We supply the firms that build transport systems for factories and warehouses, and several of them want a low mobile robot that drives under a loaded rack, lifts it and carries it off. Please design one. It has to take 600 kg and lift 60 mm. The racks already exist: their undersides are 275 to 290 mm above the floor, with 560 mm clear between the legs. Loads can be tall, with a centre of gravity up to 1.1 m above the floor and 40 mm off the middle. Keep it under 950 mm long and 110 kg, with at least 20 mm free beneath it on a level floor.

It works indoors at 0 to 40 °C and runs at 1.2 m/s. It has to manage 5° ramps and 10 mm door sills, and work 6 h with loads on one charge. Swapping the battery must need no tools. The charging docks are installed too: their two contacts sit on the centre line, 106 and 134 mm above the floor. It must notice people on every side, even with a rack on top. Nothing that closes as the load comes down may trap a finger, so use the 25 mm gap from ISO 13854. And somebody must be able to push a stopped robot out of the way.

We expect 800 a year. Parts and assembly together should stay below 6,000 euros. I'd sooner buy standard items and make simple pieces than pay for big tools that never earn their money back. How it's made, and by whom, is up to you.

The designer's answer:

The racks set the height. With the lowest underside at 275 mm, I put the deck at 255 lowered, which leaves 20 mm to drive in. Raised, it stands at 315 and takes the highest rack 25 mm off the floor. Everything else has to live between the floor and that deck.

I budget 94 kg for the robot, so 694 kg moves. On a 5° ramp gravity pulls back with 694 × 9.81 × sin 5° = 593 N, and 1.5 % rolling drag adds 102 N.

**Keeping weight on the driven wheels**

Two driven wheels in the middle and four castors let the robot turn on the spot with a rack lifted. The question is what presses the driven wheels down. With springs and a friction of 0.4, the ramp needs 695 / 0.4 = 1.74 kN on them, but the empty robot weighs only 0.92 kN, so the springs would lift it off its castors.

I therefore put each drive and the front castor of its side on a rocker, so that the payload does the pressing. Both rockers swing on a 30 mm axle, 170 mm ahead of the wheels and 125 mm behind the front castors. The rear castors stand on a beam that swings on a lengthwise pin, so the frame rests on three points and all wheels follow the floor. A centred load puts 5886 × 295/465 = 3.7 kN on the rockers. The driven wheels get 125/295 of that, and about 1.8 kN with the robot's own weight. Two 900 N gas springs, 128 mm off the pin, hold the rear beam level up to 115 N m.

The rocker axle is also the line over which a tall load nods forward. With its centre 40 mm forward, the load alone stays down to 9.81 × 130/1024 = 1.25 m/s². Every controlled stop is therefore limited to a braking force of 1 m/s² times the moving mass. On a ramp, gravity uses 0.86 of that when going down, so ramps have to be taken slowly: the 0.29 m/s² left, drag included, stops it only from 0.47 m/s before timers close the brakes after 1.6 s.

Each wheel needs 695 × 0.07 / 2 = 24.3 N m. A 1.25 N m motor behind a 25:1 planetary reducer gives 26.6 N m at 85 % efficiency, and I rate it at 26. The wheels are 140 mm. Their tops move up 10 mm as the rocker swings and still clear the top plate, whose underside is at 159. A 160 mm wheel would touch it standing still.

The reducer sits inside the wheel, in a hollow spindle. Between motor and wheel, its 58 mm would push the two encoders into each other, because each now ends 40 mm from the centre line. The hub runs on two thin 80 × 100 bearings. It is aluminium and grows 0.022 mm more than the rings between 20 and 40 °C, which uses most of the 0.03 mm press fit, so retaining compound holds them.

**Sixty millimetres of lift in a flat space**

A scissor is the obvious lift, but folded this flat it starts badly. At 10° it needs 6.0 / tan 10° = 34 kN for the payload and a 16 kg deck. Four upright screws would push straight, at the price of four screws, four nuts, four sets of thrust bearings and a drive to join them.

I choose four 60 mm cranks that swing from 30° below level to 30° above, which gives exactly 60 mm. Their rollers run in tracks under the deck. One horizontal ball screw pulls two 80 mm levers on the front shaft, and two tie rods turn the rear shaft. Crank and lever lose reach together, so the pull stays near 6.0 × 60/80 = 4.5 kN through the stroke. The 20 × 5 screw is rated at 15.2 kN and works in tension. At 90 % efficiency it needs 4.0 N m, or about 0.5 N m at the motor through a 10:1 reducer. The wheel motor, brake and encoder therefore serve here as well, and one motor is built 2,400 times a year.

Shafts, cranks and levers are 42CrMo4. A load to one side puts up to 230 N m through a shaft. Counting only the 22 mm core between its keyseats, that is 110 MPa in torsion. Bending from the overhung rollers and fatigue at the keyseats have still to be worked out. Four ground posts in bushes take side loads, and their housings end the travel both ways.

**Plates, covers and the price**

The frame is laser-cut steel plate, welded: a 3 mm floor, 5 mm rails and a 6 mm top. A casting would need a large pattern and still have to be machined, so the cost aim decides for plate. The lift's eight seats are milled in one plane after welding. The deck plate is 8 mm aluminium, because the same plate in steel would add 13 kg and use up the mass margin.

The four covers are moulded in PC-ABS. Folded sheet needs smaller tools, but the wheel arches, screw seats and rounded corners would become extra pieces and welds. These tools are the largest bet against the price. Castors, reducers, bearings, ball screw, sensors and battery are bought.

The cameras that watch the floor ahead need a low head in front. Wholly ahead of the 780 mm body, its 145 mm would make 925 mm, close to the limit. I let it into a notch in the deck, for 845. It stays down while the deck rises, and a bellows closes the gap. Two 270° lidars at opposite corners look out through the slot under the deck.

**Power, stops and leads**

Six hours from a 25.6 V, 30 Ah pack allow 768 / 6 = 128 W on average. The pack lies across the robot behind a snap-in door and is held by one thumb screw. Each drive board sits on an aluminium hatch that cools it and comes out from below.

Stop buttons, release button and bumper strips form one stop chain, the lidars another. A held release button frees the wheel brakes for pushing, never the lift's. The leads of the moving motors hang in loops with a clip at the fixed end, and no cable runs to the deck.

Assembly runs in this order: welded frame, rear beam, electrics, rockers, castors, actuator, then the linked shafts lowered in as one unit. Guides, lift frame, shrouds, covers, head and deck follow. In service the side covers come off to free the wheels and fuses.

**Against the brief**

- Payload and lift: force and stroke met. The lift is rated at 9 kN against 6.0 kN, over 60 mm. The shafts' fatigue is open.
- Racks: met, with 20 mm to enter, 25 mm of lift at the highest, and 500 mm width between legs 560 apart.
- Length: met, 845 mm. Mass: not yet shown. 94 kg is budgeted; my piece-by-piece estimate is nearer 97, and a pack half as large again adds 3. Scanners and power reserve come on top, to be weighed against the 110.
- Free height: met under the body, with 24.4 mm at the corner bolts. Missed right at the wheels: beside the tyres the wheel caps stand 3 mm up and the spindle flanges 16 mm, and the castor forks stand 19.5 mm up between their wheels. Must the 20 mm hold there too?
- Tall loads: met in controlled stops straight ahead (1.15 m/s² with drag, against 1.25), missed in a power cut. Turns are to be tested, because the frame stands on three points and a load off to one side leans toward the edge of that triangle. Turning speed needs a cap, still to be worked out. In a power cut the brakes give 857 N, or 1,008 N with the reducers' losses. That is 1.45 m/s², and rolling drag takes it further past the limit, to 1.6, so the rockers' front buffers must catch a nod. To be tested. A power reserve must let the drives finish a controlled stop before the brakes close. If a drive itself fails, they still close at speed and only the buffers help. That stays open: a brake of about 0.85 N m would give 1.18 m/s² and still hold the ramp's 593 N, so a weaker one must be chosen and tried.
- Speed: met. 1.2 m/s needs 4,093 rpm. A motor wound for 4,100 would fall short once a tyre is squashed or worn by little more than 0.1 mm, so I have it wound for 4,300, for 5 % more current. The speed then holds until the tyre has lost 3.3 mm, but the wheel caps touch the floor at 3, so tyres must be renewed at 2.
- Ramp: torque not yet sure, at 24.3 of 26 N m on guessed drag and efficiency. Both must be measured, and a stronger motor taken if they fall short. Grip is missed going up, as a tall load leans 96 mm back off the driven wheels and leaves them 1.3 of the 1.74 kN. Tall loads must climb astern, once tested for nodding. A low load 40 mm back leaves about 1.6 kN either way, so the tyres must be shown to grip at 0.45.
- Sills: missed in part. The 65 mm castors should take 10 mm only going ahead at 0.5 m/s or more, and about 1 mm from rest at a grip of 0.4. Routes must not stop at a sill. Could wedges be laid there?
- Six hours: missed if always driving laden, as drag alone takes 102 × 1.2 / 0.85 = 144 W; 128 W leaves no reserve. Computer, sensors, contactor and open brakes add 48 W, so the pack must grow by at least half, plus what motors and drives lose, and room for it is still to be found.
- 0 to 40 °C: to be tested, with motors and drive boards laden at 40 and the pack charging at 0.
- Battery swap without tools: met. The pack weighs 5.8 kg, or about 8.7 once it has grown by half.
- Dock: met, with bars centred at 106 and 134 mm.
- Noticing people: missed. The bumper strip is 4 mm thick and a stop from full speed takes 0.72 m, so the lidars must act before contact. They must be safety scanners to performance level d (ISO 3691-4), which are dearer and too large for the 54 mm openings, so the body's corners must be redrawn round them.
- Finger gaps: missed. The shroud comes down to 4 mm above the covers, 82 mm in from the deck's side edge. The lidars watch that slot while the deck moves. The upper shroud must end level with the deck ribs welded to it, with a bellows below, whose folds have still to be fitted in beside the lidars. At the camera head the rigid parts keep the gap. Its lid stands at 250 mm, because 3 mm more would leave only 22 under the lowest rack, and the deck mat stops 25 mm from it. The soft folds of the head's bellows come within 5 mm of it, and must be shown to give way to a finger.
- Pushing: to be tested. A pressed stop button must be twisted free first, and a flat battery swapped, since the brakes need power to open.
- Price: not costed. The shared motor, plate frame, single screw and bought parts serve it, but two safety scanners could take much of the 6,000 euros. Quotes for 800 a year must show the total, and whether the cover tools earn their money back.

The model that follows doesn't yet have the power reserve, the larger pack, the weaker wheel brakes, the safety scanners or the shorter shroud with its bellows. The shafts' fatigue, power reserve, larger pack, turning cap, wheel brakes, safety scanners, finger gaps and costing hold up its release.

design.py (build123d, millimetres) builds the pieces and their assembly, and ends with product, the parts list, where each made piece names the folder of its shop programs. Its other words: bodies: what moves as one, the first standing still; joins: how the copies of a body hold; joints: a tree, each at 0 in the pose drawn; stops: copies that meet at the end of a range; loops: pins that close a linkage; couples: gears, screws, belts and cables; followers: pushed along until they touch; rolls: how it runs on the floor; cables: drawn only; order: each copy with the way it comes from, and how far; show: about six seconds of the product at work; along: threaded on before the wire is fixed; slings: cloth or cord fast to two bodies; carries: the load of its use; yearly: how many are made in a year; spec: the ratings, loads, sizes and flows of such a product; drives: what moves each axis; tools: tool points with their payload; unit: two parts of one bought reducer or screw; tolerances: datums, sizes and fits that matter, by piece. Part 1 of 4:

FILE: design.py
"""Underride mobile robot: two driven wheels on rockers, four castors, and a deck that lifts 600 kg by 60 mm.

The front looks to -y, the robot's left is +x, and the origin lies on the floor under the drive axle.
"""

import math
from functools import cache

from build123d import *


# ---- Body covers
BODY_X, BODY_Y = 242, 382  # half width and half length at the lower edge
CLIP_Y, CLIP_X, CROWN, CORNER_R = 310, 167, 6, 32  # where the clipped corners start, the bow of the ends, the rounding
BODY_Z, SHOULDER_Z, BODY_TOP, BEVEL = 30, 154, 172, 20
WALL, DRAFT = 2.5, 1
CREASE_R, INSIDE_R, ROOT_R = 4, WALL / 2, 0.6  # inside the mouldings: behind creases, between walls, at the roots of bosses
SEAM_Y, SEAM = 260, 0.4  # joint between end and side covers
BAND_Z, BAND_TOP = 88, 152
ARCH_Y, ARCH_KNEE, ARCH_ROOF, ARCH_TOP = 86, 112, 45, 149
TUCK_Z, TUCK = 55, 1.1  # between the bumpers the flanks tuck in below a crease
PANEL_W, PANEL_L, PANEL_Y, PANEL_DEEP = 86, 15, 371, 1  # blank panel sunk in the front bevel
BUMPER_OUT, BUMPER_TOP, BUMPER_END, BUMPER_SLOPE, BUMPER_TIP = 8, 57, 178, 16, 3
STRIP_Z, STRIP_H, STRIP_T, STRIP_END, STRIP_LEAD_X, STRIP_LEAD_Z = 36, 14, 4, 322, 70, 40  # switch strip in the bumper
DOT_PITCH, DOT_D, DOT_COLUMNS, DOT_ROWS = 11.5, 7, 5, 4
LAMP_W, LAMP_H, LAMP_T, LAMP_GAP, LAMP_SCREWS = 72, 48, 2, 4, 63
STOP_LEFT, STOP_RIGHT = (-203, 92), (215, 115)  # y and z of the stop buttons
WELL_W, WELL_H, WELL_DEEP, WELL_T = 34, 44, 16, 2
DOOR_Y, DOOR_Z, DOOR_W, DOOR_H, FINGER_W, FINGER_H = 180, 107.5, 110, 71, 30, 15
DOOR_ARM, DOOR_BARB, DOOR_CATCH = 16, 1, 5.5
BAR_L, BAR_H, BAR_T, BAR_PITCH, BAR_SCREWS = 84, 14, 9, 28, 60  # charging bars
CUP_D, CUP_IN, CUP_HOLE = 14.5, 9.5, 5  # sunk seats of the covers' screws
END_SCREWS = [(-200, -272), (-100, -343), (100, -343), (200, -272)]
SIDE_SCREW_X, SIDE_SCREW_YS = 182, (-220, -20, 220)
BOLT_X, BOLT_Y, FORK_W, FORK_L = 226, 246, 20, 8  # a bolt under each corner clamps a fork of a side cover to the floor
LIDAR_X, LIDAR_Y, LIDAR_D, LIDAR_TOP = 168, 300, 54, 206
LIDAR_Z, LIDAR_FLANGE, LIDAR_FLANGE_T, LIDAR_PCD = 135, 70, 2, 62
BUTTON_D = 19
ANTENNA = (-126, 130)  # y and z inside each side cover

# ---- Deck, shrouds and camera head
STROKE = 60
DECK_X, DECK_Y, DECK_Z, DECK_TOP, DECK_R = 240, 376, 212, 255, 30
DECK_CLIP_Y, DECK_CLIP_X = 305, 162
NOTCH_X, NOTCH_Y, MAT_GAP = 138, 282, 25  # the mat reaches over the bellows' collar, to this gap round the head
PINCH = 25
DECK_T, MAT_T, SKIRT_T, RIB_T, RIB_H = 8, 2, 3, 4, 31
SIDE_RIB_YS, END_RIB_X = (-200, 0, 200), 80
DECK_SCREWS = [(s * 112, y) for s in (1, -1) for y in (-165, 10, 175)]
SHROUD_X, SHROUD_Y, SHROUD_CLIP_Y, SHROUD_CLIP_X, SHROUD_Z, SHROUD_T = 158, 278, 240, 112, 176, 2
SHROUD_LAP = 7  # of the two shrouds at full stroke
INNER_STEP, INNER_T, INNER_TOP = 5, 1.5, SHROUD_Z + STROKE + SHROUD_LAP  # the lower shroud, inside the upper one
FOOT_W, FOOT_L, FOOT_SCREW_X, FOOT_SCREW_YS = 19, 410, 165, (-170, -55, 55, 170)  # its flange
HEAD_X, HEAD_REAR, HEAD_SHOULDER, HEAD_TIP, HEAD_TIP_X = 107, 310, 392, 455, 17
HEAD_Z, HEAD_CREASE, HEAD_TOP, HEAD_FLANK, HEAD_R, HEAD_REAR_R = 211, 236, 250, 15, 14, 7
HEAD_SEAM = HEAD_CREASE + 1  # the shell's rim ends in a land above the crease, not in a feather edge
DIMPLE_W, DIMPLE_L, DIMPLE_Y, DIMPLE_DEEP = 38, 16, 428, 0.8  # oval sunk in the lid
WINDOW_L, WINDOW_H, WINDOW_Z, PANE_T = 80, 17, 225.5, 1.5
CAMERA_L, CAMERA_H, CAMERA_T, CAMERA_SCREWS, CAMERA_BACK = 64, 18, 14, 30, 19
BRACKET_W, BRACKET_T, BRACKET_Z, BRACKET_FOOT, BRACKET_SCREW = 44, 1.5, 222.5, 18, 11
HEAD_TOWERS = [(-78, -355), (78, -355), (0, -368)]
HEAD_FEET = [(x, y) for x in (-55, 55) for y in (-324, -346)]
STAND_X, STAND_T, SHELF_Y = 88, 3, 356
SHELF_X, SHELF_REAR = NOTCH_X - PINCH, NOTCH_Y + PINCH
SKIRT_END = 342  # behind the bellows the skirt stops a finger's width short of the front lidar
STAND_SCREWS = [(x, z) for x in (-73, 73) for z in (181, 195)]
BELLOWS_IN, BELLOWS_OUT, BELLOWS_FOLDS, BELLOWS_T = 20, 4, 3, 1.2  # folds, measured from the notch's walls
BELLOWS_FOOT = 98  # inner edge of the flange that lies on the shelf
LEAD_Z = 216  # where the cameras' leads enter the housing

# ---- Welded frame
FLOOR_Z, FLOOR_T, TOP_Z, TOP_T = 33, 3, 165, 6
FLOOR_TOP, TOP_UNDER = FLOOR_Z + FLOOR_T, TOP_Z - TOP_T
SEAT_Z, BLOCK_SEAT, GUIDE_SEAT, SEAT_R = TOP_Z - 0.5, (28, 116), (66, 38), 10.5  # milled in one plane after welding
RAIL_X, RAIL_T, RAIL_FRONT, BULKHEAD_Y, FRONT_BULKHEAD_TOP = 82, 5, 256, 241, 96
CHEEK_Y, CHEEK_T = 341, 8
STRUT_T, STRUT_YS = 6, (-253, 53)  # brace the top plate beside the rockers' buffers
MOTOR_ARCH, WHEEL_GAP, GUARD_T = 48, 80, 2
TOP_X, TOP_Y, WELL_X, LEVER_WELL_X = 192, 355, 43, 60  # top plate and its openings
SLOT_IN, SLOT_ROD, SLOT_OUT = 95.5, 113, 148
LUG_X, LUG_T = 41.4, 10
BACKING_T, BACKING_R, BACKING_KINK, BACKING_END, BACKING_LOW, BACKING_TOP = 5, 40, 46, 208, 52, 70  # the steel bar behind each bumper
BACKING_FOOT = [(80, 330), (124, 366), (124, 373), (BACKING_KINK, 376)]  # the edge of the plate that it stands on
FLANK_GUSSET = [(195, 230), (BODY_X - WALL - 1, 270)]  # the floor's corner under each of its ends
GROMMET_D = 32
RAIL_GROMMETS, BULKHEAD_GROMMETS = [(-222, 96), (82, 64), (82, 106)], [(-56, 58), (56, 58)]
TOP_GROMMET_D, TOP_GROMMETS, TAIL_GROMMET = 18, [(-107, -259), (107, -259)], (327, 142)

# ---- Wheels and suspension
WHEEL_D, TYRE_X, TYRE_W, HUB_D = 140, 172, 58, 126
AXLE_Z = WHEEL_D / 2
CAP_D, CAP_FLAT, CAP_H, CAP_RIM, CAP_T, CAP_PCD = 134, 96, 19, 7, 2, 114
DISC_T, DISC_PCD, DISC_PILOT, OUTPUT_PCD, CAP_BOSS = 0.8, 112, 20, 36, 6
ARM_X, ARM_T, ARM_TOP = 155, 12, 118
PIVOT_Y, PIVOT_Z, PIVOT_D = -170, 76, 30
BOSS_D, BOSS_L, BUSH_FLANGE = 44, 89.4, 2
AXLE_D, PIN_SEAT, BUSH_D, BUSH_OVER = PIVOT_D - 0.04, PIVOT_D + 0.04, PIVOT_D + 2 * BUSH_FLANGE, 0.05
SPINDLE_D, SPINDLE_FLANGE, SPINDLE_SEAT, SPINDLE_SPAN = 80, 108, 18, 25
SPINDLE_SCREWS = [(x, y) for x in (-39, 39) for y in (-28, 28)]
CASTOR_X, CASTOR_Y, CASTOR_H, CASTOR_D, CASTOR_TRAIL, CASTOR_CROWN = 150, 295, 88, 65, 22, 30
PAD_W, PAD_L, PAD_T, PAD_SCREWS, CASTOR_PLATE_T = 90, 68, 8, (72, 50), 6
BUFFER_D, BUFFER_H, BUFFER_YS, ROCKER_SWING = 20, 15, (STRUT_YS[0], 36), 3.5
BUFFERS = [(s * (ARM_X + ARM_T / 2), y) for s in (1, -1) for y in BUFFER_YS]
BEAM_Z, BEAM_T, BEAM_TOP, BEAM_SWING = 68, 20, 124, 2.5  # the rear castors' beam swings about y
SPRING_D, SPRING_L, SPRING_STROKE = 19, 52, 10  # two gas springs hold it level up to 115 N m
SPRINGS = [(s * 128, CASTOR_Y + 22) for s in (1, -1)]

# ---- Motor, the same for both wheels and the lift; z runs back from its mounting face
MOTOR_D, MOTOR_PILOT, MOTOR_PCD, MOTOR_L = 80, 50, 70, 58
STATOR_D, STATOR_Z, STATOR_L, ROTOR_BORE = 70, 23, 18, 40
SHIELD_T, SHIELD_PCD, LEAD_HOLE, LEAD_HOLE_Z = 10, 75, 10, 50.5
FRONT_BEARING_Z, REAR_BEARING_Z, WAVE_H, WAVE_T = 7, 54, 1.4, 0.3
BRAKE_D, BRAKE_L, BRAKE_PCD, CARRIER_T, ENCODER_SCREWS = 76, 32, 66, 3, 46
BRAKE_Z = MOTOR_L + SHIELD_T
MOTOR_SEATS = (15.005, 12.005, ROTOR_BORE - 0.04)  # of both bearings and the rotor
SUN_SEAT, BRAKE_SEAT, MAGNET_SEAT = 13.98, 9.98, 5.96
STATOR_SEAT, SHIELD_SPIGOT, MOTOR_SPIGOT, SEAL_D = STATOR_D + 0.05, STATOR_D + 0.02, MOTOR_PILOT - 0.04, 26
ENCODER_Z = BRAKE_Z + BRAKE_L + CARRIER_T
PINION_KEY_Z, BRAKE_KEY_Z = -16, BRAKE_Z + 7
REDUCER_D, REDUCER_FLANGE_T, WHEEL_RATIO, LIFT_RATIO = 60, 5, 25, 10

# ---- Lift
SHAFT_YS, SHAFT_Z, SHAFT_D, COLLAR_D = (-200, 100), 203, 30, 38
CRANK_R, TIE_R, LEVER_R, SWING = 60, 45, 80, 30
LINK_T, LINK_HUB, SLEEVE_L, KEY_W, KEY_H, KEY_DEEP = 20, 50, 20, 8, 7, 4
SHAFT_SEAT, LINK_BORE, KEYWAY_DEEP = SHAFT_D + 0.01, SHAFT_D + 0.03, KEY_H - KEY_DEEP + 0.3
LEVER_X = 37
BEARING_X = LEVER_X + LINK_T + SLEEVE_L
CRANK_X = BEARING_X + 13 + SLEEVE_L
SHIM_T = 1  # chosen at assembly from 0.1 to 2, so that the stack on each end of a shaft keeps 0.1 to 0.3 of play
BLOCK_L, BLOCK_T, BLOCK_FOOT, BLOCK_R, BLOCK_SCREWS = 108, 20, 14, 33, 90
DOWEL_D, DOWEL_L = 8, 12
TIE_T, TIE_W, PIN_D = 8, 24, 12
PIN_FIT = PIN_D - 0.03
PIN_L, PIN_DEEP, PIN_HEAD, PIN_LOCK, PIN_NECK = 41, 16, 8, 9, 10  # the actuator's pivot pins; a set screw bears in each one's neck
ROLLER_D, TRACK_X, TRACK_T, TRACK_L, TRACK_SLOT, TRACK_SCREWS, TRACK_JAW = 32, 132, 12, 60, 42, 36, 27
TRACK_Y = 56  # from a shaft to the middle of its track's slot
CARRIAGE_T = 8
CARRIAGE_Z = DECK_TOP - MAT_T - DECK_T - CARRIAGE_T
GUIDES = [(s * x, y, turn) for s in (1, -1) for x, y, turn in ((66.5, -72, 90), (118, 216, 0))]
POST_D, GUIDE_D, GUIDE_SCREWS, GUIDE_FLANGE_T, GUIDE_BUSH = 20, 36, 48, 6, 30
POST_FIT = POST_D - 0.08
TRUNNION_Y, THRUST_Y, THRUST_L, THRUST_W, THRUST_H, THRUST_STEP = -112, -128, 87, 80, 70, 37
SCREW_D, SCREW_LEAD, SCREW_L, NUT_D, NUT_PCD = 20, 5, 145, 36, 47
THRUST_X, NUT_BLOCK_X, NUT_BLOCK_L, NUT_BLOCK_H = THRUST_W / 2 - 0.1, LEVER_X - 1.3, 28, 44
COS, SIN = math.cos(math.radians(SWING)), math.sin(math.radians(SWING))
ROLLER_Y, ROLLER_Z = CRANK_R * COS, SHAFT_Z - CRANK_R * SIN
TIE_Y, TIE_Z = -TIE_R * SIN, SHAFT_Z - TIE_R * COS
NUT_Y, SCREW_Z, NUT_TRAVEL = SHAFT_YS[0] - LEVER_R * SIN, SHAFT_Z - LEVER_R * COS, 2 * LEVER_R * SIN

# ---- Battery and electrics
TRAY_Z, TRAY_T, TRAY_W, TRAY_H, TRAY_IN, TRAY_OUT = 71, 2, 106, 49, -194, 238
BATTERY_L, BATTERY_W, BATTERY_H, SOCKET_SCREWS = 408, 104, 68, 42
SOCKET_OFF, LUG_OFF = -20, 34  # from the pack's middle, so that it goes home one way up only
TRAY_POSTS = [(TRAY_IN - 10, DOOR_Y + 22), (TRAY_IN - 10, DOOR_Y + 40), (227, DOOR_Y + LUG_OFF)]
HATCH_T, HATCH_RIM, HATCH_LAP = 3, 10, 4  # how far a hatch laps the floor, along its screws and across
HATCH_Z, STANDOFF_H = FLOOR_Z - HATCH_T, 8
BOARD_T, BOARD_Z, BOARD_EDGE, BOARD_GAP = 1.6, HATCH_Z + STANDOFF_H, 5, 2
DRIVE_W, DRIVE_L, DRIVE_XS, DRIVE_Y = 80, 124, (140, -140, 0), 150
CONTROL_W, CONTROL_L, CONTROL_Y = 136, 96, -180
COMPUTER_Y, COMPUTER_SCREWS = -315, (100, 60)
SPEAKER_X, SPEAKER_Y, SPEAKER_SCREWS = 121, -118, 48
CONTACTOR_Y, JUNCTION_Y, FUSE_X, FUSE_Y, SMALL_SCREWS = -84, 56, -208, 154, 40
RESISTOR_L, RESISTOR_Z = 66, 120
CLAMP_D, CLAMP_T, CLAMP_SCREW = 8, 1.2, 12  # P-clips at the fixed ends of the motors' loops
CLAMP_Y, CLAMP_Z, LIFT_CLAMPS = 62, 133, [(-76, 70), (66, 98)]  # the first stands well out, to give the lift motor's loop a wide bend
GAP_PAD_W, GAP_PAD_L, GAP_PAD_Y = 60, 36, -22  # under the power stage of a drive
DRIVE_SOCKETS = {"supply": (20, -54), "phases": (-8, -54), "bus in": (-36, -45.2), "bus out": (-36, -30), "encoder": (36, -44), "brake": (36, -31), "resistor": (22, 49)}
CONTROL_SOCKETS = {"supply": (-52, 42), "contactor": (-39, 42), "rear lamps": (-26.5, 42), "bus": (-13, 42), "release": (3, 42), "right stop": (18, 42), "rear bumper": (32.5, 42), "rear lidar": (49, 42),
                   "computer supply": (-53, -42), "computer link": (-42, -42), "front lamps": (-31.5, -42), "power button": (-20, -42), "lower switch": (-7, -42), "upper switch": (5, -42),
                   "left stop": (18.5, -42), "front bumper": (32.5, -42), "front lidar": (49, -42)}
LAMP_SOCKETS = {"left": (-31.5, -14), "right": (31.5, -14)}
COMPUTER_W, COMPUTER_L, COMPUTER_SOCKET_Z = 130, 84, 54
COMPUTER_SOCKETS = {"camera": -344, "lidar": -324, "antenna": -304, "speaker": -286}  # along each side
COMPUTER_PORTS = {"supply": -52, "link": -38}  # in its back
INSULATOR_W, INSULATOR_H, INSULATOR_T, INSULATOR_SCREWS = 116, 46, 23, 100
TERMINAL_D, TERMINAL_L, TERMINAL_FLANGE_T, TERMINAL_THREAD = 8, INSULATOR_T + 1, 2, 9

TIGHT, SLIP = 0.02, 0.01  # interference of a bearing ring in its seat, and the play of one that slides
BLOCK_BORE = 55 - TIGHT / 2
PITCH = {3: 0.5, 4: 0.7, 5: 0.8, 6: 1, 8: 1.25, 10: 1.5}
CLEAR = {3: 3.4, 4: 4.5, 5: 5.5, 6: 6.6, 8: 9}
UP = (Align.CENTER, Align.CENTER, Align.MIN)
CUT = Mode.SUBTRACT
X, Y, Z = Vector(1, 0, 0), Vector(0, 1, 0), Vector(0, 0, 1)


# ======== Features and outlines that many pieces share

def disc(d, z0, z1, mode=Mode.ADD):
    with Locations((0, 0, min(z0, z1))):
        Cylinder(d / 2, abs(z1 - z0), align=UP, mode=mode)


def slab(x0, x1, y0, y1, z0, z1, mode=Mode.ADD):
    with Locations(((x0 + x1) / 2, (y0 + y1) / 2, (z0 + z1) / 2)):
        Box(abs(x1 - x0), abs(y1 - y0), abs(z1 - z0), mode=mode)


def taper(d0, d1, z0, z1, mode=Mode.ADD):
    with Locations((0, 0, z0)):
        Cone(d0 / 2, d1 / 2, z1 - z0, align=UP, mode=mode)


def holes(places, d, z0, z1):
    with Locations(*places):
        disc(d, z0, z1, CUT)


def blind_threads(places, m, depth):
    """Threads that run down -z from each place, with the tap drill's run-out."""
    holes(places, m, 0, -depth)
    holes(places, round(m - PITCH[m] + 0.01, 1), 0, -depth - 3 * PITCH[m])


def sunk_holes(places, m, top):
    """Through holes for ISO 10642 heads that lie flush with the face at z = top."""
    holes(places, CLEAR[m], 0, top)
    with Locations(*places):
        taper(m, 2.24 * m, top - 0.62 * m, top, CUT)


def window(x0, x1, y0, y1, r=3):
    with Locations(((x0 + x1) / 2, (y0 + y1) / 2)):
        RectangleRounded(abs(x1 - x0), abs(y1 - y0), r, mode=CUT)


def circles(places, d):
    with Locations(*places):
        Circle(d / 2, mode=CUT)


def ring_of(pcd, count, start=0):
    return [(pcd / 2 * math.cos(a := math.radians(start + 360 * k / count)), pcd / 2 * math.sin(a)) for k in range(count)]


def grid_of(w, l, x=0, y=0):
    return [(x + i * w / 2, y + j * l / 2) for i in (-1, 1) for j in (-1, 1)]


def both_sides(points):
    """An outline from its half at +x, given from -y to +y."""
    return [*points, *((-x, y) for x, y in reversed(points))]


def octagon(x, y, clip_x, clip_y):
    return both_sides([(clip_x, -y), (x, -clip_y), (x, clip_y), (clip_x, y)])


def moved_in(points, insets):
    """The corners of an anticlockwise outline whose sides are moved inward, all alike or each by its own amount."""
    insets = insets if isinstance(insets, list) else [insets] * len(points)
    sides = []
    for (x0, y0), (x1, y1), inset in zip(points, points[1:] + points[:1], insets):
        length = math.hypot(x1 - x0, y1 - y0)
        a, b = (y0 - y1) / length, (x1 - x0) / length
        sides.append((a, b, a * x0 + b * y0 + inset))
    return [((c * e - b * f) / (a * e - b * d), (a * f - c * d) / (a * e - b * d)) for (a, b, c), (d, e, f) in zip(sides[-1:] + sides[:-1], sides)]


def outline(points, radii=0):
    """A sketch through corners, rounded all alike or each by its own radius."""
    radii = radii if isinstance(radii, list) else [radii] * len(points)
    area = sum(a[0] * b[1] - b[0] * a[1] for a, b in zip(points, points[1:] + points[:1]))
    with BuildSketch() as sketch:
        Polygon(*(points if area > 0 else points[::-1]), align=None)
        for point, r in zip(points, radii):
            if r:
                fillet(sketch.vertices().sort_by_distance((*point, 0))[0], r)
    return sketch.sketch


def bent_strip(points, t, radii):
    """The section of a sheet of thickness t that lies to the left of the line through points, with these inner bend radii."""
    turns = [(b[0] - a[0]) * (c[1] - b[1]) - (b[1] - a[1]) * (c[0] - b[0]) > 0 for a, b, c in zip(points, points[1:], points[2:])]
    ends = [Vector(*p) + Vector(a[1] - b[1], b[0] - a[0]).normalized() * t for p, a, b in ((points[0], *points[:2]), (points[-1], *points[-2:]))]
    inner = [(ends[0].X, ends[0].Y), *moved_in(points, t)[1:-1], (ends[1].X, ends[1].Y)]
    near, far = ([0, *(r + t * (left == side) for r, left in zip(radii, turns)), 0] for side in (True, False))
    return outline(points + inner[::-1], near + far[::-1])


def lathe_section(outside, inside=None, edge=0.5):
    """Half a section from steps (diameter, from z, to z), with a lead-in chamfer on each standing edge."""
    bore = inside or [(0, outside[0][1], outside[-1][2])]
    corners = [(d / 2, z) for d, *zs in outside for z in zs] + [(d / 2, z) for d, *zs in bore for z in zs][::-1]
    points = []
    for before, corner, after in zip(corners[-1:] + corners[:-1], corners, corners[1:] + corners[:1]):
        a, b = Vector(*before) - Vector(*corner), Vector(*after) - Vector(*corner)
        standing = edge and corner[0] > 0 and a.cross(b).Z < 0 and min(a.length, b.length) >= 2 * edge + 1
        points += [tuple(Vector(*corner) + way.normalized() * edge)[:2] for way in (a, b)] if standing else [corner]
    return Plane.XZ * outline(points)


def layers(sections):
    """A ruled solid through (z, sketch) pairs."""
    with BuildPart() as solid:
        loft([Pos(0, 0, z) * sketch for z, sketch in sections], ruled=True)
    return solid.part


def edges_at(shape, *heights):
    """The edges that lie level at these heights."""
    return [edge for edge in shape.edges() if any(all(abs((edge @ t).Z - z) < 0.001 for t in (0, 0.5, 1)) for z in heights)]


def boss(d0, d1, z0, z1, r=ROOT_R):
    """A tapered boss that stands on a wall at z0, into which it is rounded."""
    sunk, toe = z0 + math.copysign(0.5, z0 - z1), d0 / 2 + 1.5 * r
    with BuildPart() as solid:
        revolve(Plane.XZ * outline([(0, sunk), (toe, sunk), (toe, z0), (d0 / 2, z0), (d1 / 2, z1), (0, z1)], [0, 0, 0, r, 0, 0]), Axis.Z)
    return solid.part


def at(x, y, z, axis=Z, across=None):
    """A place whose z points along axis, and whose x points across."""
    return Location(Plane((x, y, z), x_dir=across or (Y if abs(axis.X) > 0.99 else X), z_dir=axis))


FLIP = Rot(180, 0, 0)


# ======== Body covers

def lean(z):
    return (z - BODY_Z) * math.tan(math.radians(DRAFT))


@cache
def body_plan(inset):
    """The body's outline, moved inward: flat flanks, clipped and rounded corners, bowed ends."""
    bow = (CLIP_X**2 + CROWN**2) / (2 * CROWN)
    with BuildSketch() as plan:
        add(outline(moved_in(octagon(BODY_X, BODY_Y + 3 * CROWN, CLIP_X - 4 * CROWN * (BODY_X - CLIP_X) / (BODY_Y - CROWN - CLIP_Y), CLIP_Y), inset)))
        for s in (1, -1):
            with Locations((0, s * (BODY_Y - bow))):
                Circle(bow - inset, mode=Mode.INTERSECT)
        fillet(plan.vertices(), CORNER_R - inset)
    return plan.sketch


def hull(rows):
    """A solid through (z, inset) rows of the body's outline."""
    return layers([(z, body_plan(inset)) for z, inset in rows])


def cover_room(rows):
    """The room inside a cover, rounded behind each crease."""
    with BuildPart() as room:
        add(hull(rows))
        fillet(edges_at(room, *(z for z, _ in rows[1:])), CREASE_R)
    return room.part


def flank(inset, z0, z1):
    """The rows of a surface that leans with the covers' draft."""
    return [(z, inset + lean(z)) for z in (z0, z1)]


SKIN = [*flank(0, BODY_Z, SHOULDER_Z), (BODY_TOP, BEVEL)]
SIDE_ROOM = [*flank(WALL, BODY_Z - 1, SHOULDER_Z - 1), (BODY_TOP - WALL, BEVEL + 1)]
END_ROOM = [*flank(WALL, BODY_Z - 1, BAND_Z - 5), *flank(2 * WALL, BAND_Z - 2, SHOULDER_Z + 1.5), SIDE_ROOM[-1]]
SHROUD = octagon(SHROUD_X, SHROUD_Y, SHROUD_CLIP_X, SHROUD_CLIP_Y)
LAMP_Z = (BAND_Z + BAND_TOP) / 2
BAR_ZS = (LAMP_Z - BAR_PITCH / 2, LAMP_Z + BAR_PITCH / 2)
DOTS = [(DOT_PITCH * (i - (DOT_COLUMNS - 1) / 2), DOT_PITCH * (j - (DOT_ROWS - 1) / 2)) for i in range(DOT_COLUMNS) for j in range(DOT_ROWS)]


def corner_face(s):
    """On the outside of the clipped corner at the front, on side s, with z outward."""
    out = Vector(s * (BODY_Y - CROWN - CLIP_Y), CLIP_X - BODY_X).normalized()
    return at(*(Vector(s * (BODY_X + CLIP_X) / 2, -(CLIP_Y + BODY_Y - CROWN) / 2, LAMP_Z) - out * lean(LAMP_Z)), out, Z.cross(out))


def flank_face(s, y, z):
    """On the outside of the flank on side s, with z outward."""
    return at(s * (BODY_X - lean(z)), y, z, s * X, s * Y)


def lamp_window(s):
    with BuildPart() as opening:
        with BuildSketch(Plane(corner_face(s) * Pos(0, 0, -1.5 * WALL))):
            RectangleRounded(LAMP_W + 5, LAMP_H + 2, 3)
        extrude(amount=6, dir=Y, both=True)
    return opening.part


def lamp_face(s):
    """The corner's face as it leans."""
    return corner_face(s) * Rot(-DRAFT, 0, 0)


def bar_slots():
    with BuildPart() as slots:
        with BuildSketch(Plane.XZ.offset(BODY_Y - 10)):
            with Locations(*[(0, z) for z in BAR_ZS]):
                RectangleRounded(BAR_L + 1, BAR_H + 1, 3.5)
        extrude(amount=15)
    return slots.part


def strip_lead_hole():
    with BuildPart() as pin:
        with Locations(at(STRIP_LEAD_X, -BODY_Y, STRIP_LEAD_Z, Y)):
            disc(6, -2, 6)
    return pin.part


def screw_seat():
    with BuildPart() as seat:
        taper(CUP_IN - 0.4, CUP_IN, TOP_Z + WALL, BODY_TOP)
        fillet(edges_at(seat, TOP_Z + WALL), ROOT_R)
    return seat.part


def cover_top(screws):
    """The opening round the lift housing, and the sunk seats of the screws."""
    cup, seat = boss(CUP_D, CUP_D - 0.6, BODY_TOP - WALL, TOP_Z, INSIDE_R), screw_seat()
    extrude(Pos(0, 0, TOP_Z) * outline(moved_in(SHROUD, INNER_STEP - 1), 4), BODY_TOP - TOP_Z, mode=CUT)
    with Locations(*screws):
        add(cup)
        add(seat, mode=CUT)
    holes(screws, CUP_HOLE, TOP_Z, BODY_TOP)


@cache
def end_cover():
    with BuildPart() as seat:
        add(hull(flank(-2, BAND_Z, BAND_TOP)))
        add(hull(flank(WALL, BAND_Z - 1, BAND_TOP + 1)), mode=CUT)
    with BuildPart() as cover:
        add(hull(SKIN))
        add(cover_room(END_ROOM), mode=CUT)
        add(seat.part, mode=CUT)
        split(bisect_by=Plane.XZ.offset(SEAM_Y))
        cover_top(END_SCREWS)
        add([lamp_window(1), lamp_window(-1)], mode=CUT)
        holes([(-LIDAR_X, -LIDAR_Y)], LIDAR_D + 2, TOP_Z, BODY_TOP)
        holes([(LIDAR_X, -LIDAR_Y)], BUTTON_D + 0.2, TOP_Z, BODY_TOP)  # the power button in front; behind, the brake release
        add(strip_lead_hole(), mode=CUT)
    return cover.part


def make_front_cover():
    with BuildPart() as panel:
        with BuildSketch(Plane.XY.offset(SHOULDER_Z)):
            with Locations((0, -PANEL_Y)):
                RectangleRounded(PANEL_W, PANEL_L, 4)
        extrude(amount=BODY_TOP - SHOULDER_Z)
        add(hull([(z - PANEL_DEEP, inset) for z, inset in SKIN]), mode=CUT)
    with BuildPart() as cover:
        add(end_cover())
        add(panel.part, mode=CUT)
    return cover.part


def make_rear_cover():
    with BuildPart() as cover:
        add(end_cover())
        add(bar_slots(), mode=CUT)
    return cover.part


def wheel_arch(s, reach=20):
    foot = ARCH_Y + lean(ARCH_KNEE)
    arch = outline(both_sides([(foot, BODY_Z - 1), (ARCH_Y, ARCH_KNEE), (ARCH_ROOF, ARCH_TOP)]), [0, 6, 6, 6, 6, 0])
    with BuildPart() as opening:
        extrude(Plane.YZ.offset(s * (BODY_X - 10)) * arch, reach, dir=s * X)
    return opening.part


def flank_openings(s, reach=20):
    """The stop button's oval, and on the left the battery door's opening with its finger notch."""
    with BuildPart() as openings:
        with BuildSketch(Plane.YZ.offset(s * (BODY_X - 6))):
            with Locations(STOP_LEFT if s > 0 else STOP_RIGHT):
                SlotOverall(WELL_H, WELL_W, rotation=90)
            if s > 0:
                with Locations((DOOR_Y, DOOR_Z)):
                    RectangleRounded(DOOR_W + 2 * SEAM, DOOR_H + 2 * SEAM, 3)
                with Locations((DOOR_Y, DOOR_Z - DOOR_H / 2)):
                    RectangleRounded(FINGER_W, 2 * FINGER_H, 5)
        extrude(amount=s * reach)
    return openings.part


def cover_fork():
    """Reaches in under the floor from a side cover's lower edge; the origin lies on its bolt. Its top has draft for a lifter."""
    root, t = BODY_X - 1 - BOLT_X, FLOOR_Z - BODY_Z
    with BuildPart() as fork:
        with BuildSketch():
            add(outline([(-FORK_L, 2 - FORK_W / 2), (root, -FORK_W / 2), (root, FORK_W / 2), (-FORK_L, FORK_W / 2 - 2)], [2, 0, 0, 2]))
            with Locations((-FORK_L, 0)):
                SlotCenterToCenter(2 * FORK_L, CLEAR[6], mode=CUT)
        extrude(amount=t)
        extrude(Plane.XZ * outline([(-FORK_L, t - 0.2), (root - WALL, t), (-FORK_L, t)]), FORK_W, both=True, mode=CUT)
    return fork.part


def side_cover(s):
    fork = cover_fork()
    with BuildPart() as cover:
        add(hull(SKIN))
        add(cover_room(SIDE_ROOM), mode=CUT)
        slab(0, s * 2 * BODY_X, SEAM - SEAM_Y, SEAM_Y - SEAM, 0, DECK_TOP, Mode.INTERSECT)
        cover_top([(s * SIDE_SCREW_X, y) for y in SIDE_SCREW_YS])
        tuck = outline([(s * (BODY_X - TUCK), BODY_Z), (s * (BODY_X + 1), BODY_Z), (s * (BODY_X - lean(TUCK_Z)), TUCK_Z)])
        extrude(Plane.XZ * tuck, BUMPER_END, both=True, mode=CUT)
        add([wheel_arch(s), flank_openings(s)], mode=CUT)
        with Locations(*(Location((s * BOLT_X, y, BODY_Z), (0, 0, 90 - 90 * s)) for y in (-BOLT_Y, BOLT_Y))):
            add(fork)
    return cover.part


def make_left_cover():
    return side_cover(1)


def make_right_cover():
    return side_cover(-1)


def moulded_band(rear):
    with BuildPart() as band:
        add(hull(flank(0, BAND_Z + 0.2, BAND_TOP - 0.2)))
        add(hull(flank(WALL, BAND_Z - 1, BAND_TOP + 1)), mode=CUT)
        split(bisect_by=Plane.XZ.offset(SEAM_Y))
        if rear:
            add(bar_slots(), mode=CUT)
    return band.part


def drilled_band(rear):
    with BuildPart() as band:
        add(moulded_band(rear))
        with Locations(lamp_face(1), lamp_face(-1)), Locations(*DOTS):
            disc(DOT_D, 2, -5, CUT)
    return band.part


def make_front_band():
    return drilled_band(rear=False)


def make_rear_band():
    return drilled_band(rear=True)


def strip_room(out, spare):
    with BuildPart() as room:
        add(hull(flank(-out, STRIP_Z - spare, STRIP_Z + STRIP_H + spare)))
        split(bisect_by=Plane.XZ.offset(STRIP_END - spare))
    return room.part


def make_bumper():
    ends = outline([(-BUMPER_END, BODY_Z - 1), (-BUMPER_END - 2, BUMPER_TOP - 12), (-BUMPER_END - BUMPER_SLOPE, BUMPER_TOP + 1), (-2 * BODY_Y, BUMPER_TOP + 1), (-2 * BODY_Y, BODY_Z - 1)])
    with BuildPart() as bumper:
        add(hull([(BODY_Z, 2 - BUMPER_OUT), (BODY_Z + 3, -BUMPER_OUT), (BUMPER_TOP - 5, -BUMPER_OUT), (BUMPER_TOP, 5 - BUMPER_OUT)]))
        add(hull(flank(0, BODY_Z - 1, BUMPER_TOP + 1)), mode=CUT)
        extrude(Plane.YZ * ends, 2 * BODY_X, both=True, mode=Mode.INTERSECT)
        for s in SIDES:  # each end runs in to the flank in a facet
            out, facet = BODY_X + BUMPER_OUT, BUMPER_END + 1.5 * BUMPER_SLOPE
            extrude(outline([(s * (BODY_X + BUMPER_TIP), -BUMPER_END), (s * out, -facet), (s * (out + 1), -facet), (s * (out + 1), -BUMPER_END)]), BUMPER_TOP, mode=CUT)
        add(strip_room(STRIP_T + 0.5, 1), mode=CUT)
    return bumper.part


def make_switch_strip():
    with BuildPart() as strip:
        add(strip_room(STRIP_T, 0))
        add(hull(flank(0, BODY_Z, BUMPER_TOP)), mode=CUT)
    return strip.part


def make_light_guide():
    """Twenty lenses that stand in the band's holes; the lamp board is screwed to its back."""
    with BuildPart() as guide:
        with BuildSketch():
            RectangleRounded(LAMP_W, LAMP_H, 3)
        extrude(amount=-LAMP_T)
        with Locations(*DOTS):
            taper(DOT_D - 0.4, DOT_D - 0.6, 0, WALL)
        with GridLocations(LAMP_SCREWS, 0, 2, 1):
            taper(5.2, 5.5, -LAMP_T - LAMP_GAP, -LAMP_T)
            disc(1.8, -LAMP_T - LAMP_GAP, -0.7, CUT)
    return guide.part


def make_stop_well():
    with BuildPart() as well:
        with BuildSketch():
            SlotOverall(WELL_H + 12, WELL_W + 12, rotation=90)
        extrude(amount=-WELL_T)
        for grow, deep, mode in ((2 * WELL_T, WELL_DEEP + WELL_T, Mode.ADD), (0, WELL_DEEP, CUT)):
            with BuildSketch():
                SlotOverall(WELL_H + grow, WELL_W + grow, rotation=90)
            extrude(amount=-deep, taper=1.5, mode=mode)
        fillet(edges_at(well, -WELL_DEEP), WELL_T / 2)
        fillet(edges_at(well, -WELL_DEEP - WELL_T), 1.5 * WELL_T)
        fillet(well.faces().filter_by(Plane.XY).sort_by(Axis.Z)[-2].inner_wires().edges(), WELL_T / 2)  # behind the flange
        disc(16.2, 0, -2 * WELL_DEEP, CUT)  # panel hole of a 16 mm stop button
    return well.part


def make_battery_door():
    """Two arms snap into the tray's walls; both flanks of their barbs slope, so that a finger pulls it off."""
    face = TRAY_W / 2 - 0.3
    arm = [(face - 1.7, 0), (face + 0.2, 0), (face, DOOR_CATCH - DOOR_ARM), (face + DOOR_BARB, 3.8 - DOOR_ARM), (face + DOOR_BARB, 2.8 - DOOR_ARM), (face - 0.2, -DOOR_ARM), (face - 1.2, -DOOR_ARM)]
    with BuildPart() as door:
        extrude(Plane.XZ * outline(arm), 7, both=True)
        extrude(Plane.YZ * outline(both_sides([(6, -DOOR_ARM), (6.3, 0)])), DOOR_W, mode=Mode.INTERSECT)
        mirror(about=Plane.YZ)
        with BuildSketch():
            RectangleRounded(DOOR_W, DOOR_H, 2.6)
        extrude(amount=WALL)
    return door.part


def make_charging_bar():
    with BuildPart() as bar:
        with BuildSketch():
            RectangleRounded(BAR_L, BAR_H, 3)
        extrude(amount=BAR_T)
        sunk_holes([(-BAR_SCREWS / 2, 0), (BAR_SCREWS / 2, 0)], 4, BAR_T)
    return bar.part


def make_insulator():
    with BuildPart() as block:
        with BuildSketch():
            RectangleRounded(INSULATOR_W, INSULATOR_H, 4)
        extrude(amount=INSULATOR_T)
        holes(grid_of(BAR_SCREWS, BAR_PITCH), TERMINAL_D, 0, INSULATOR_T)
        ears = [(-INSULATOR_SCREWS / 2, 0), (INSULATOR_SCREWS / 2, 0)]
        holes(ears, CLEAR[5], 0, INSULATOR_T)
        holes(ears, 10, INSULATOR_T - 6, INSULATOR_T)
    return block.part


def make_charging_terminal():
    """Bonded in the insulator. A bar is screwed to its flange and a lead to its inner end, so that the bars come off alone."""
    with BuildPart() as terminal:
        revolve(lathe_section([(TERMINAL_D - 0.1, -TERMINAL_L, 0), (12, 0, TERMINAL_FLANGE_T)], edge=0.3), Axis.Z)
        blind_threads([Pos(0, 0, TERMINAL_FLANGE_T), Pos(0, 0, -TERMINAL_L) * FLIP], 4, TERMINAL_THREAD)
    return terminal.part


# ======== Deck and shrouds

DECK_EDGE = [(NOTCH_X, -NOTCH_Y), (NOTCH_X, -DECK_Y), *octagon(DECK_X, DECK_Y, DECK_CLIP_X, DECK_CLIP_Y)[:4]]
DECK_UNDER = DECK_TOP - MAT_T - DECK_T


def deck_plan(inset):
    radii = [SKIRT_T + inset, 2 * SKIRT_T - inset, *[DECK_R - inset] * 4]
    return outline(moved_in(both_sides(DECK_EDGE), inset), radii + radii[::-1])


def make_deck_plate():
    with BuildPart() as plate:
        extrude(deck_plan(0), DECK_T)
        slab(-NOTCH_X - 2 * SKIRT_T, NOTCH_X + 2 * SKIRT_T, 1 - SKIRT_END, 0, 0, DECK_T, Mode.INTERSECT)  # takes the bellows' collar between the skirt's ends
        extrude(deck_plan(SKIRT_T), DECK_T)
        sunk_holes(DECK_SCREWS, 8, DECK_T)
    return plate.part


def make_deck_mat():
    edge = moved_in(both_sides(DECK_EDGE), 0.5)[1:len(DECK_EDGE)]
    lip = [(HEAD_X + MAT_GAP, MAT_GAP - HEAD_REAR), (HEAD_X + MAT_GAP, -SHELF_Y), (edge[0][0], -SHELF_Y)]
    radii = [HEAD_REAR_R, 3, 3, 5.5, *[DECK_R - 0.5] * 4]
    with BuildPart() as mat:
        extrude(outline(both_sides(lip + edge), radii + radii[::-1]), MAT_T)
        holes(DECK_SCREWS, 19, 0, MAT_T)
    return mat.part


def make_deck_skirt():
    """Half of the deck's rim, the same either way up. The halves are butt-welded at the rear, and end in the notch."""
    with BuildPart() as skirt:
        extrude(bent_strip([(NOTCH_X, -SKIRT_END), *DECK_EDGE[1:], (0, DECK_Y)], SKIRT_T, [SKIRT_T] + [DECK_R - SKIRT_T] * 4), DECK_TOP - MAT_T - DECK_Z)
    return skirt.part


def make_upper_shroud():
    with BuildPart() as shroud:
        extrude(bent_strip([*SHROUD[:4], (0, SHROUD_Y)], SHROUD_T, [SHROUD_T] * 3), DECK_UNDER - SHROUD_Z)
    return shroud.part


def deck_rib(length):
    with BuildPart() as rib:
        extrude(outline([(0, -RIB_H), (length, -RIB_H), (length, -5), (length - 5, 0), (5, 0), (0, -5)]), RIB_T)
    return rib.part


def make_side_rib():
    return deck_rib(DECK_X - SKIRT_T - SHROUD_X)


def make_end_rib():
    return deck_rib(DECK_Y - SKIRT_T - SHROUD_Y)


def make_lower_shroud():
    """Half of the fixed housing, with a foot flange along its flank; z = 0 is the frame's top."""
    corners, end = moved_in(SHROUD, INNER_STEP)[:4], SHROUD_Y - INNER_STEP
    x, rise = SHROUD_X - INNER_STEP, 2 * INNER_T + 1
    with BuildPart() as shroud:
        extrude(Pos(0, 0, rise) * bent_strip([(0.1, -end), *corners, (0.1, end)], INNER_T, [INNER_T] * 4), INNER_TOP - TOP_Z - rise)
        extrude(Plane.XZ * bent_strip([(x, rise + 2), (x, INNER_T), (x + FOOT_W, INNER_T)][::-1], INNER_T, [INNER_T]), FOOT_L / 2, both=True)
        holes([(FOOT_SCREW_X, y) for y in FOOT_SCREW_YS], CLEAR[4], 0, INNER_T)
        with BuildSketch(Plane.XZ):
            with Locations(*[(u, z - TOP_Z) for u, z in STAND_SCREWS]):
                Circle(CLEAR[5] / 2 + 0.25)
            with Locations((0, LEAD_Z - TOP_Z)):
                SlotOverall(20, 8)
        extrude(amount=SHROUD_Y, both=True, mode=CUT)
    return shroud.part


def pleats(inside):
    """The bellows as a solid block, or the room inside it. Rows are (z, distance from the notch's walls)."""
    foot, collar, top = HEAD_Z + BELLOWS_T, DECK_TOP - MAT_T - 5, DECK_TOP - MAT_T
    step = (collar - foot) / (2 * BELLOWS_FOLDS)
    across = inside * BELLOWS_T * math.hypot(step, BELLOWS_IN - BELLOWS_OUT) / step
    folds = [(foot + k * step, (BELLOWS_IN if k % 2 else BELLOWS_OUT) + across) for k in range(2 * BELLOWS_FOLDS)]
    rows = {HEAD_Z + inside * BELLOWS_T: folds[0][1], **dict(folds), collar: across, top + inside: across}.items()
    return layers([(z, outline(both_sides([(NOTCH_X - d, -SHELF_Y - inside), (NOTCH_X - d, -NOTCH_Y - d)]), [0, 4, 4, 0])) for z, d in rows])


def make_bellows():
    """Closes the gap between the camera head's shelf and the rising deck."""
    with BuildPart() as bellows:
        add(pleats(0))
        add(pleats(1), mode=CUT)
        slab(-BELLOWS_FOOT, BELLOWS_FOOT, -SHELF_Y, -SHELF_REAR, HEAD_Z, HEAD_Z + BELLOWS_T, CUT)
        slab(-10, 10, -NOTCH_Y, -HEAD_REAR, HEAD_Z, LEAD_Z + 4, CUT)  # way for the cameras' leads
    return bellows.part


# ======== Camera head

HEAD = both_sides([(HEAD_TIP_X, -HEAD_TIP), (HEAD_X, -HEAD_SHOULDER), (HEAD_X, -HEAD_REAR)])
HEAD_SLOPES = [1, HEAD_FLANK / (HEAD_CREASE - HEAD_Z), 0.04, HEAD_FLANK / (HEAD_CREASE - HEAD_Z), 1, 1]  # of each side below the crease


def head_plan(insets, less):
    radii = [HEAD_R - less, HEAD_R - less, HEAD_REAR_R - less]
    return outline(moved_in(HEAD, insets), radii + radii[::-1])


def chin(wall, z0, z1):
    """The head below its crease: the outside, or a surface that lies wall further in."""
    return layers([(z, head_plan([k * (HEAD_CREASE - z) + wall * math.hypot(1, k) for k in HEAD_SLOPES], wall)) for z in (z0, z1)])


def window_face(s):
    """In the middle of a camera window on side s, with z outward and y up the slope."""
    out = Vector(s * (HEAD_TIP - HEAD_SHOULDER), HEAD_TIP_X - HEAD_X).normalized()
    middle = Vector(s * (HEAD_X + HEAD_TIP_X) / 2, -(HEAD_TIP + HEAD_SHOULDER) / 2, WINDOW_Z) - out * (HEAD_CREASE - WINDOW_Z)
    return at(*middle, (out - Z).normalized(), Z.cross(out))


def bracket_place(s):
    """Under the heel of a camera bracket, with y pointing into the head."""
    face = Plane(window_face(s))
    heel = face.origin - face.z_dir * CAMERA_BACK
    return at(*(heel - face.y_dir * (heel.Z - BRACKET_Z) * math.sqrt(2)), Z, face.x_dir)


BRACKET_HOLES = [(-CAMERA_SCREWS / 2, BRACKET_SCREW), (CAMERA_SCREWS / 2, BRACKET_SCREW)]
CAMERA_UP = (WINDOW_Z + CAMERA_BACK / math.sqrt(2) - BRACKET_Z) * math.sqrt(2)  # from the bracket's heel to the camera's middle


def window_cut(s):
    with BuildPart() as opening:
        with BuildSketch(Plane(window_face(s))):
            SlotOverall(WINDOW_L, WINDOW_H)
        extrude(amount=5, dir=Z, both=True)
    return opening.part


def lead_way():
    # Notch for the cameras' leads, whose sides lean so that the mould's halves shut on a slope
    return layers([(z, outline(both_sides([(half, -HEAD_REAR - half), (half, -HEAD_REAR + 1)]), 0)) for z, half in ((HEAD_Z - 1, 11), (LEAD_Z + 4, 10))])

def make_head_shell():
    """The lower shell, with the two windows that look down and outward."""
    floor, seat = HEAD_Z + WALL, HEAD_SEAM - 2
    bracket_feet = [tuple((bracket_place(s) * Pos(*hole)).position)[:2] for s in SIDES for hole in BRACKET_HOLES]
    with BuildPart() as room:
        add(chin(WALL, floor, HEAD_SEAM + 1))
        fillet(edges_at(room, floor), WALL)
    with BuildPart() as well:
        taper(8.5, 7.5, HEAD_Z, seat)
        fillet(edges_at(well, seat), ROOT_R)
    tower, foot, post = boss(12.5, 11, floor, HEAD_SEAM, INSIDE_R), boss(6.6, 6.2, floor, floor + 8), boss(6.6, 6.2, floor, BRACKET_Z)
    with BuildPart() as shell:
        add(chin(0, HEAD_Z, HEAD_CREASE))
        extrude(Pos(0, 0, HEAD_CREASE) * head_plan(0, 0), HEAD_SEAM - HEAD_CREASE)
        add(room.part, mode=CUT)
        add([window_cut(1), window_cut(-1), lead_way()], mode=CUT)
        with Locations(*HEAD_TOWERS):
            add(tower)
            add(well.part, mode=CUT)
            disc(CLEAR[3], HEAD_Z, HEAD_SEAM, CUT)
        with Locations(*HEAD_FEET):
            add(foot)
            disc(2.3, HEAD_Z, floor + 8, CUT)
        with Locations(*bracket_feet):
            add(post)
            disc(2.3, floor, BRACKET_Z, CUT)
    return shell.part


def crown_of_head(wall, z0):
    rows = [(z0, 0), (HEAD_TOP - 2 - wall / 2, 0.4), (HEAD_TOP - wall, 2.4 - wall / 2)]
    return layers([(z, head_plan(inset + wall, inset + wall)) for z, inset in rows])


def make_head_lid():
    post = boss(6.6, 6, HEAD_TOP - WALL, HEAD_SEAM)
    with BuildPart() as lid:
        add(crown_of_head(0, HEAD_SEAM))
        add(crown_of_head(WALL, HEAD_SEAM - 1), mode=CUT)
        with BuildSketch(Plane.XY.offset(HEAD_TOP)):
            with Locations((0, -DIMPLE_Y)):
                SlotOverall(DIMPLE_W, DIMPLE_L)
        extrude(amount=-DIMPLE_DEEP, taper=45, mode=CUT)
        with Locations(*HEAD_TOWERS):
            add(post)
            taper(2.4, 2.1, HEAD_SEAM, HEAD_TOP - WALL, CUT)
    return lid.part


def make_camera_window():
    with BuildPart() as pane:
        with BuildSketch():
            SlotOverall(WINDOW_L + 6, WINDOW_H + 5)
        extrude(amount=PANE_T)
    return pane.part


def make_camera_bracket():
    tip = (CAMERA_UP + 5) / math.sqrt(2)
    with BuildPart() as bracket:
        extrude(Plane.YZ * bent_strip([(-tip, tip), (0, 0), (BRACKET_FOOT, 0)], BRACKET_T, [BRACKET_T]), BRACKET_W / 2, both=True)
        holes(BRACKET_HOLES, CLEAR[3], 0, BRACKET_T)
        with Locations(Rot(-45, 0, 0)):
            holes([(x, -CAMERA_UP) for x, _ in BRACKET_HOLES], CLEAR[3], 0, BRACKET_T)
    return bracket.part


def make_head_stand():
    """The dark plate on the housing's front, bent forward into the shelf that carries head and bellows."""
    back, under = INNER_STEP - SHROUD_Y, HEAD_Z - STAND_T
    with BuildPart() as stand:
        extrude(Plane.YZ * bent_strip([(back, BODY_TOP + 1), (back, HEAD_Z), (-SHELF_Y, HEAD_Z)], STAND_T, [STAND_T]), STAND_X, both=True)
        with BuildSketch(Plane.XY.offset(under)):
            with Locations((0, -(SHELF_Y + SHELF_REAR) / 2)):
                RectangleRounded(2 * SHELF_X, SHELF_Y - SHELF_REAR, 4)
        extrude(amount=STAND_T)
        holes(HEAD_FEET, CLEAR[3], under, HEAD_Z)
        with BuildSketch(Plane.XZ.offset(-back)):
            with Locations(*STAND_SCREWS):
                Circle(CLEAR[5] / 2 + 0.25)
        extrude(amount=STAND_T, mode=CUT)
    return stand.part


# ======== Welded frame

BOARDS = [*((x, DRIVE_Y, DRIVE_W, DRIVE_L) for x in DRIVE_XS), (0, CONTROL_Y, CONTROL_W, CONTROL_L)]


def board_screws(w, l, x=0, y=0):
    return grid_of(w - 2 * BOARD_EDGE, l - 2 * BOARD_EDGE, x, y)


def hatch_screws(w, l, x=0, y=0):
    return grid_of(w + 2 * BOARD_GAP + HATCH_RIM, l - 2 * HATCH_RIM, x, y)


STANDOFFS = [point for x, y, w, l in BOARDS for point in board_screws(w, l, x, y)]
HATCH_SCREWS = [point for x, y, w, l in BOARDS for point in hatch_screws(w, l, x, y)]
DRIVE_HOLES, CONTROL_HOLES = board_screws(DRIVE_W, DRIVE_L), board_screws(CONTROL_W, CONTROL_L)
FLOOR_SCREWS = [*grid_of(*COMPUTER_SCREWS, 0, COMPUTER_Y), *grid_of(SPEAKER_SCREWS, SPEAKER_SCREWS, SPEAKER_X, SPEAKER_Y), *grid_of(SPEAKER_SCREWS, SPEAKER_SCREWS, -SPEAKER_X, SPEAKER_Y),
                *((s * SMALL_SCREWS / 2, y) for y in (CONTACTOR_Y, JUNCTION_Y) for s in (1, -1)), *((FUSE_X, FUSE_Y + s * SMALL_SCREWS / 2) for s in (1, -1))]
BLOCK_X = BEARING_X + 18 - BLOCK_T / 2
BLOCKS = [(s * BLOCK_X, y) for y in SHAFT_YS for s in (1, -1)]
BLOCK_HOLES = [(x, y + k * BLOCK_SCREWS / 2) for x, y in BLOCKS for k in (-1, 1)]
GUIDE_HOLES = [(x + u, y + v) for x, y, turn in GUIDES for u, v in ring_of(GUIDE_SCREWS, 2, turn)]
COVER_SCREWS = [*END_SCREWS, *((-x, -y) for x, y in END_SCREWS), *((s * SIDE_SCREW_X, y) for s in (1, -1) for y in SIDE_SCREW_YS)]
COVER_BOLTS = grid_of(2 * BOLT_X, 2 * BOLT_Y)
FOOT_SCREWS = [(s * FOOT_SCREW_X, y) for s in (1, -1) for y in FOOT_SCREW_YS]
LIDARS = [(-LIDAR_X, -LIDAR_Y), (LIDAR_X, LIDAR_Y)]
LIDAR_SCREWS = [(x + u, y + v) for x, y in LIDARS for u, v in ring_of(LIDAR_PCD, 4)]
RESISTOR_SCREWS = [(x, RESISTOR_Z) for x, _ in ring_of(SMALL_SCREWS, 2)]


def make_floor_plate():
    edge, rail = BODY_X - WALL - 1, RAIL_X + RAIL_T
    side = [(38, MOTOR_ARCH), (ARM_X - 10, MOTOR_ARCH), (ARM_X - 10, WHEEL_GAP), (edge, WHEEL_GAP), *reversed(FLANK_GUSSET), (rail + 14, FLANK_GUSSET[0][1])]
    front = [*side, (rail + 8, RAIL_FRONT + 2), (BACKING_FOOT[0][0], RAIL_FRONT + 10), *BACKING_FOOT]
    half = [*((x, -y) for x, y in reversed(front)), *side, (rail + 4, BULKHEAD_Y + RAIL_T)]
    with BuildPart() as plate:
        with BuildSketch():
            add(outline(both_sides(half), 4))
            with Locations((SPEAKER_X, SPEAKER_Y), (-SPEAKER_X, SPEAKER_Y)), GridLocations(8, 0, 5, 1):
                SlotOverall(36, 4, rotation=90, mode=CUT)  # the loudspeakers' grilles
            circles(FLOOR_SCREWS, CLEAR[4])
            circles(TRAY_POSTS, CLEAR[5])
            for x, y, w, l in BOARDS:
                window(x - w / 2 - BOARD_GAP, x + w / 2 + BOARD_GAP, y - l / 2 - BOARD_GAP, y + l / 2 + BOARD_GAP, 5)
            circles(HATCH_SCREWS, 3)
            circles(COVER_BOLTS, 6)
        extrude(amount=FLOOR_T)
    return plate.part


def hatch(w, l):
    """Carries and cools one board, and comes out with it from below; z = 0 lies against the floor plate."""
    with BuildPart() as plate:
        with BuildSketch():
            RectangleRounded(w + 2 * (BOARD_GAP + HATCH_RIM), l + 2 * (BOARD_GAP + HATCH_LAP), 6)
            circles(board_screws(w, l), 4.2)
        extrude(amount=HATCH_T)
        sunk_holes(hatch_screws(w, l), 3, HATCH_T)
    return plate.part


def make_drive_hatch():
    return hatch(DRIVE_W, DRIVE_L)


def make_controller_hatch():
    return hatch(CONTROL_W, CONTROL_L)


def lift_seats():
    """Under the bearing blocks and the guides, in the top plate's coordinates."""
    with BuildSketch(Plane.XY.offset(SEAT_Z - TOP_UNDER)) as seats:
        with Locations(*BLOCKS):
            RectangleRounded(*BLOCK_SEAT, SEAT_R)
        with Locations(*[Location((x, y, 0), (0, 0, turn)) for x, y, turn in GUIDES]):
            RectangleRounded(*GUIDE_SEAT, SEAT_R)
    return seats.sketch


def make_top_plate():
    wing = [(TOP_X, SEAM_Y - 10), (214, SEAM_Y + 8), (214, 303), (155, TOP_Y)]
    front, rear = SHAFT_YS
    slot = [(SLOT_IN, front - 43), (SLOT_OUT, front - 43), (SLOT_OUT, front + 92), (SLOT_ROD, front + 92), (SLOT_ROD, rear - 43), (SLOT_OUT, rear - 43), (SLOT_OUT, rear + 92), (SLOT_IN, rear + 92)]
    with BuildPart() as plate:
        with BuildSketch():
            add(outline(both_sides([*((x, -y) for x, y in reversed(wing)), *wing]), 8))
            add(outline(both_sides([(LEVER_WELL_X, front - 58), (LEVER_WELL_X, front + 52), (WELL_X, front + 52), (WELL_X, 225)]), 4), mode=CUT)  # levers and actuator
            for s in (1, -1):
                add(outline([(s * x, y) for x, y in slot], 4), mode=CUT)  # cranks and tie rod
                window(s * 122, s * 150, -96, 42, 6)
            window(-118, 118, -330, -288, 10)
            window(-62, 62, 288, 332, 10)
            circles([*LIDARS, (LIDAR_X, -LIDAR_Y), (-LIDAR_X, LIDAR_Y)], LIDAR_D + 1)
            circles([(x, y) for x, y, _ in GUIDES], 28)
            circles(TOP_GROMMETS, TOP_GROMMET_D)
            circles(SPRINGS, CLEAR[6])
            for places, d in ((BLOCKS, DOWEL_D), (BLOCK_HOLES, 6), (GUIDE_HOLES, 6), (BUFFERS, 6), (COVER_SCREWS, 4), (FOOT_SCREWS, 4), (LIDAR_SCREWS, 3)):
                circles(places, d)
            circles([(x - math.copysign(CLAMP_SCREW, x), y) for x, y in LIFT_CLAMPS], 4)
        extrude(amount=TOP_T)
        extrude(lift_seats(), TOP_T, mode=CUT)
    return plate.part


def make_side_rail():
    """Drawn in y and z. The actuator's pivot pins go in through the holes at the screw's height, two of which then take the end switches. The notch in its tail is the rear beam's stop."""
    end, swing, reach = BULKHEAD_Y + RAIL_T, math.radians(BEAM_SWING), BEAM_T / 2 + 7
    stop = BEAM_Z + (BEAM_TOP - BEAM_Z) / math.cos(swing) + (RAIL_X + RAIL_T) * math.tan(swing)
    arch = [(-MOTOR_ARCH, FLOOR_TOP), (-MOTOR_ARCH, 105), (-28, 127), (28, 127), (MOTOR_ARCH, 105), (MOTOR_ARCH, FLOOR_TOP)]
    notch = [(end, FLOOR_TOP), (end, 60), (CASTOR_Y - reach, stop), (CASTOR_Y + reach, stop), (CHEEK_Y - 8, FLOOR_TOP)]
    points = [(-RAIL_FRONT, FLOOR_TOP), *arch, *notch, (CHEEK_Y, FLOOR_TOP), (CHEEK_Y, TOP_UNDER), (-RAIL_FRONT, TOP_UNDER)]
    with BuildPart() as rail:
        with BuildSketch():
            add(outline(points, [0, 0, 12, 12, 12, 12, 0, 0, 12, 8, 8, 0, 0, 0, 0]))
            window(DOOR_Y - TRAY_W / 2 - TRAY_T - 0.3, DOOR_Y + TRAY_W / 2 + TRAY_T + 0.3, TRAY_Z, TRAY_Z + TRAY_T + BATTERY_H + 2, 3)
            for y in {y for _, y in BLOCKS + BLOCK_HOLES}:
                window(y - 6, y + 6, TOP_UNDER - 5, TOP_UNDER + 5, 2.5)  # run-out of the tap and the reamer
            circles([(PIVOT_Y, PIVOT_Z)], PIVOT_D)
            circles([(y, SCREW_Z) for y in (NUT_Y, NUT_Y + NUT_TRAVEL, TRUNNION_Y)], 18.5)
            circles(RAIL_GROMMETS, GROMMET_D)
            circles([TAIL_GROMMET], TOP_GROMMET_D)
            circles([(CLAMP_Y, CLAMP_Z + s * CLAMP_SCREW) for s in (1, -1)], 4)
        extrude(amount=RAIL_T)
    return rail.part


def bulkhead(top):
    with BuildSketch() as sketch:
        add(outline(both_sides([(RAIL_X - 6, FLOOR_TOP), (RAIL_X, FLOOR_TOP + 6), (RAIL_X, top - 6), (RAIL_X - 6, top)])))
        circles(BULKHEAD_GROMMETS, GROMMET_D)
    return sketch.sketch


def make_front_bulkhead():
    with BuildPart() as plate:
        extrude(bulkhead(FRONT_BULKHEAD_TOP), RAIL_T)
    return plate.part
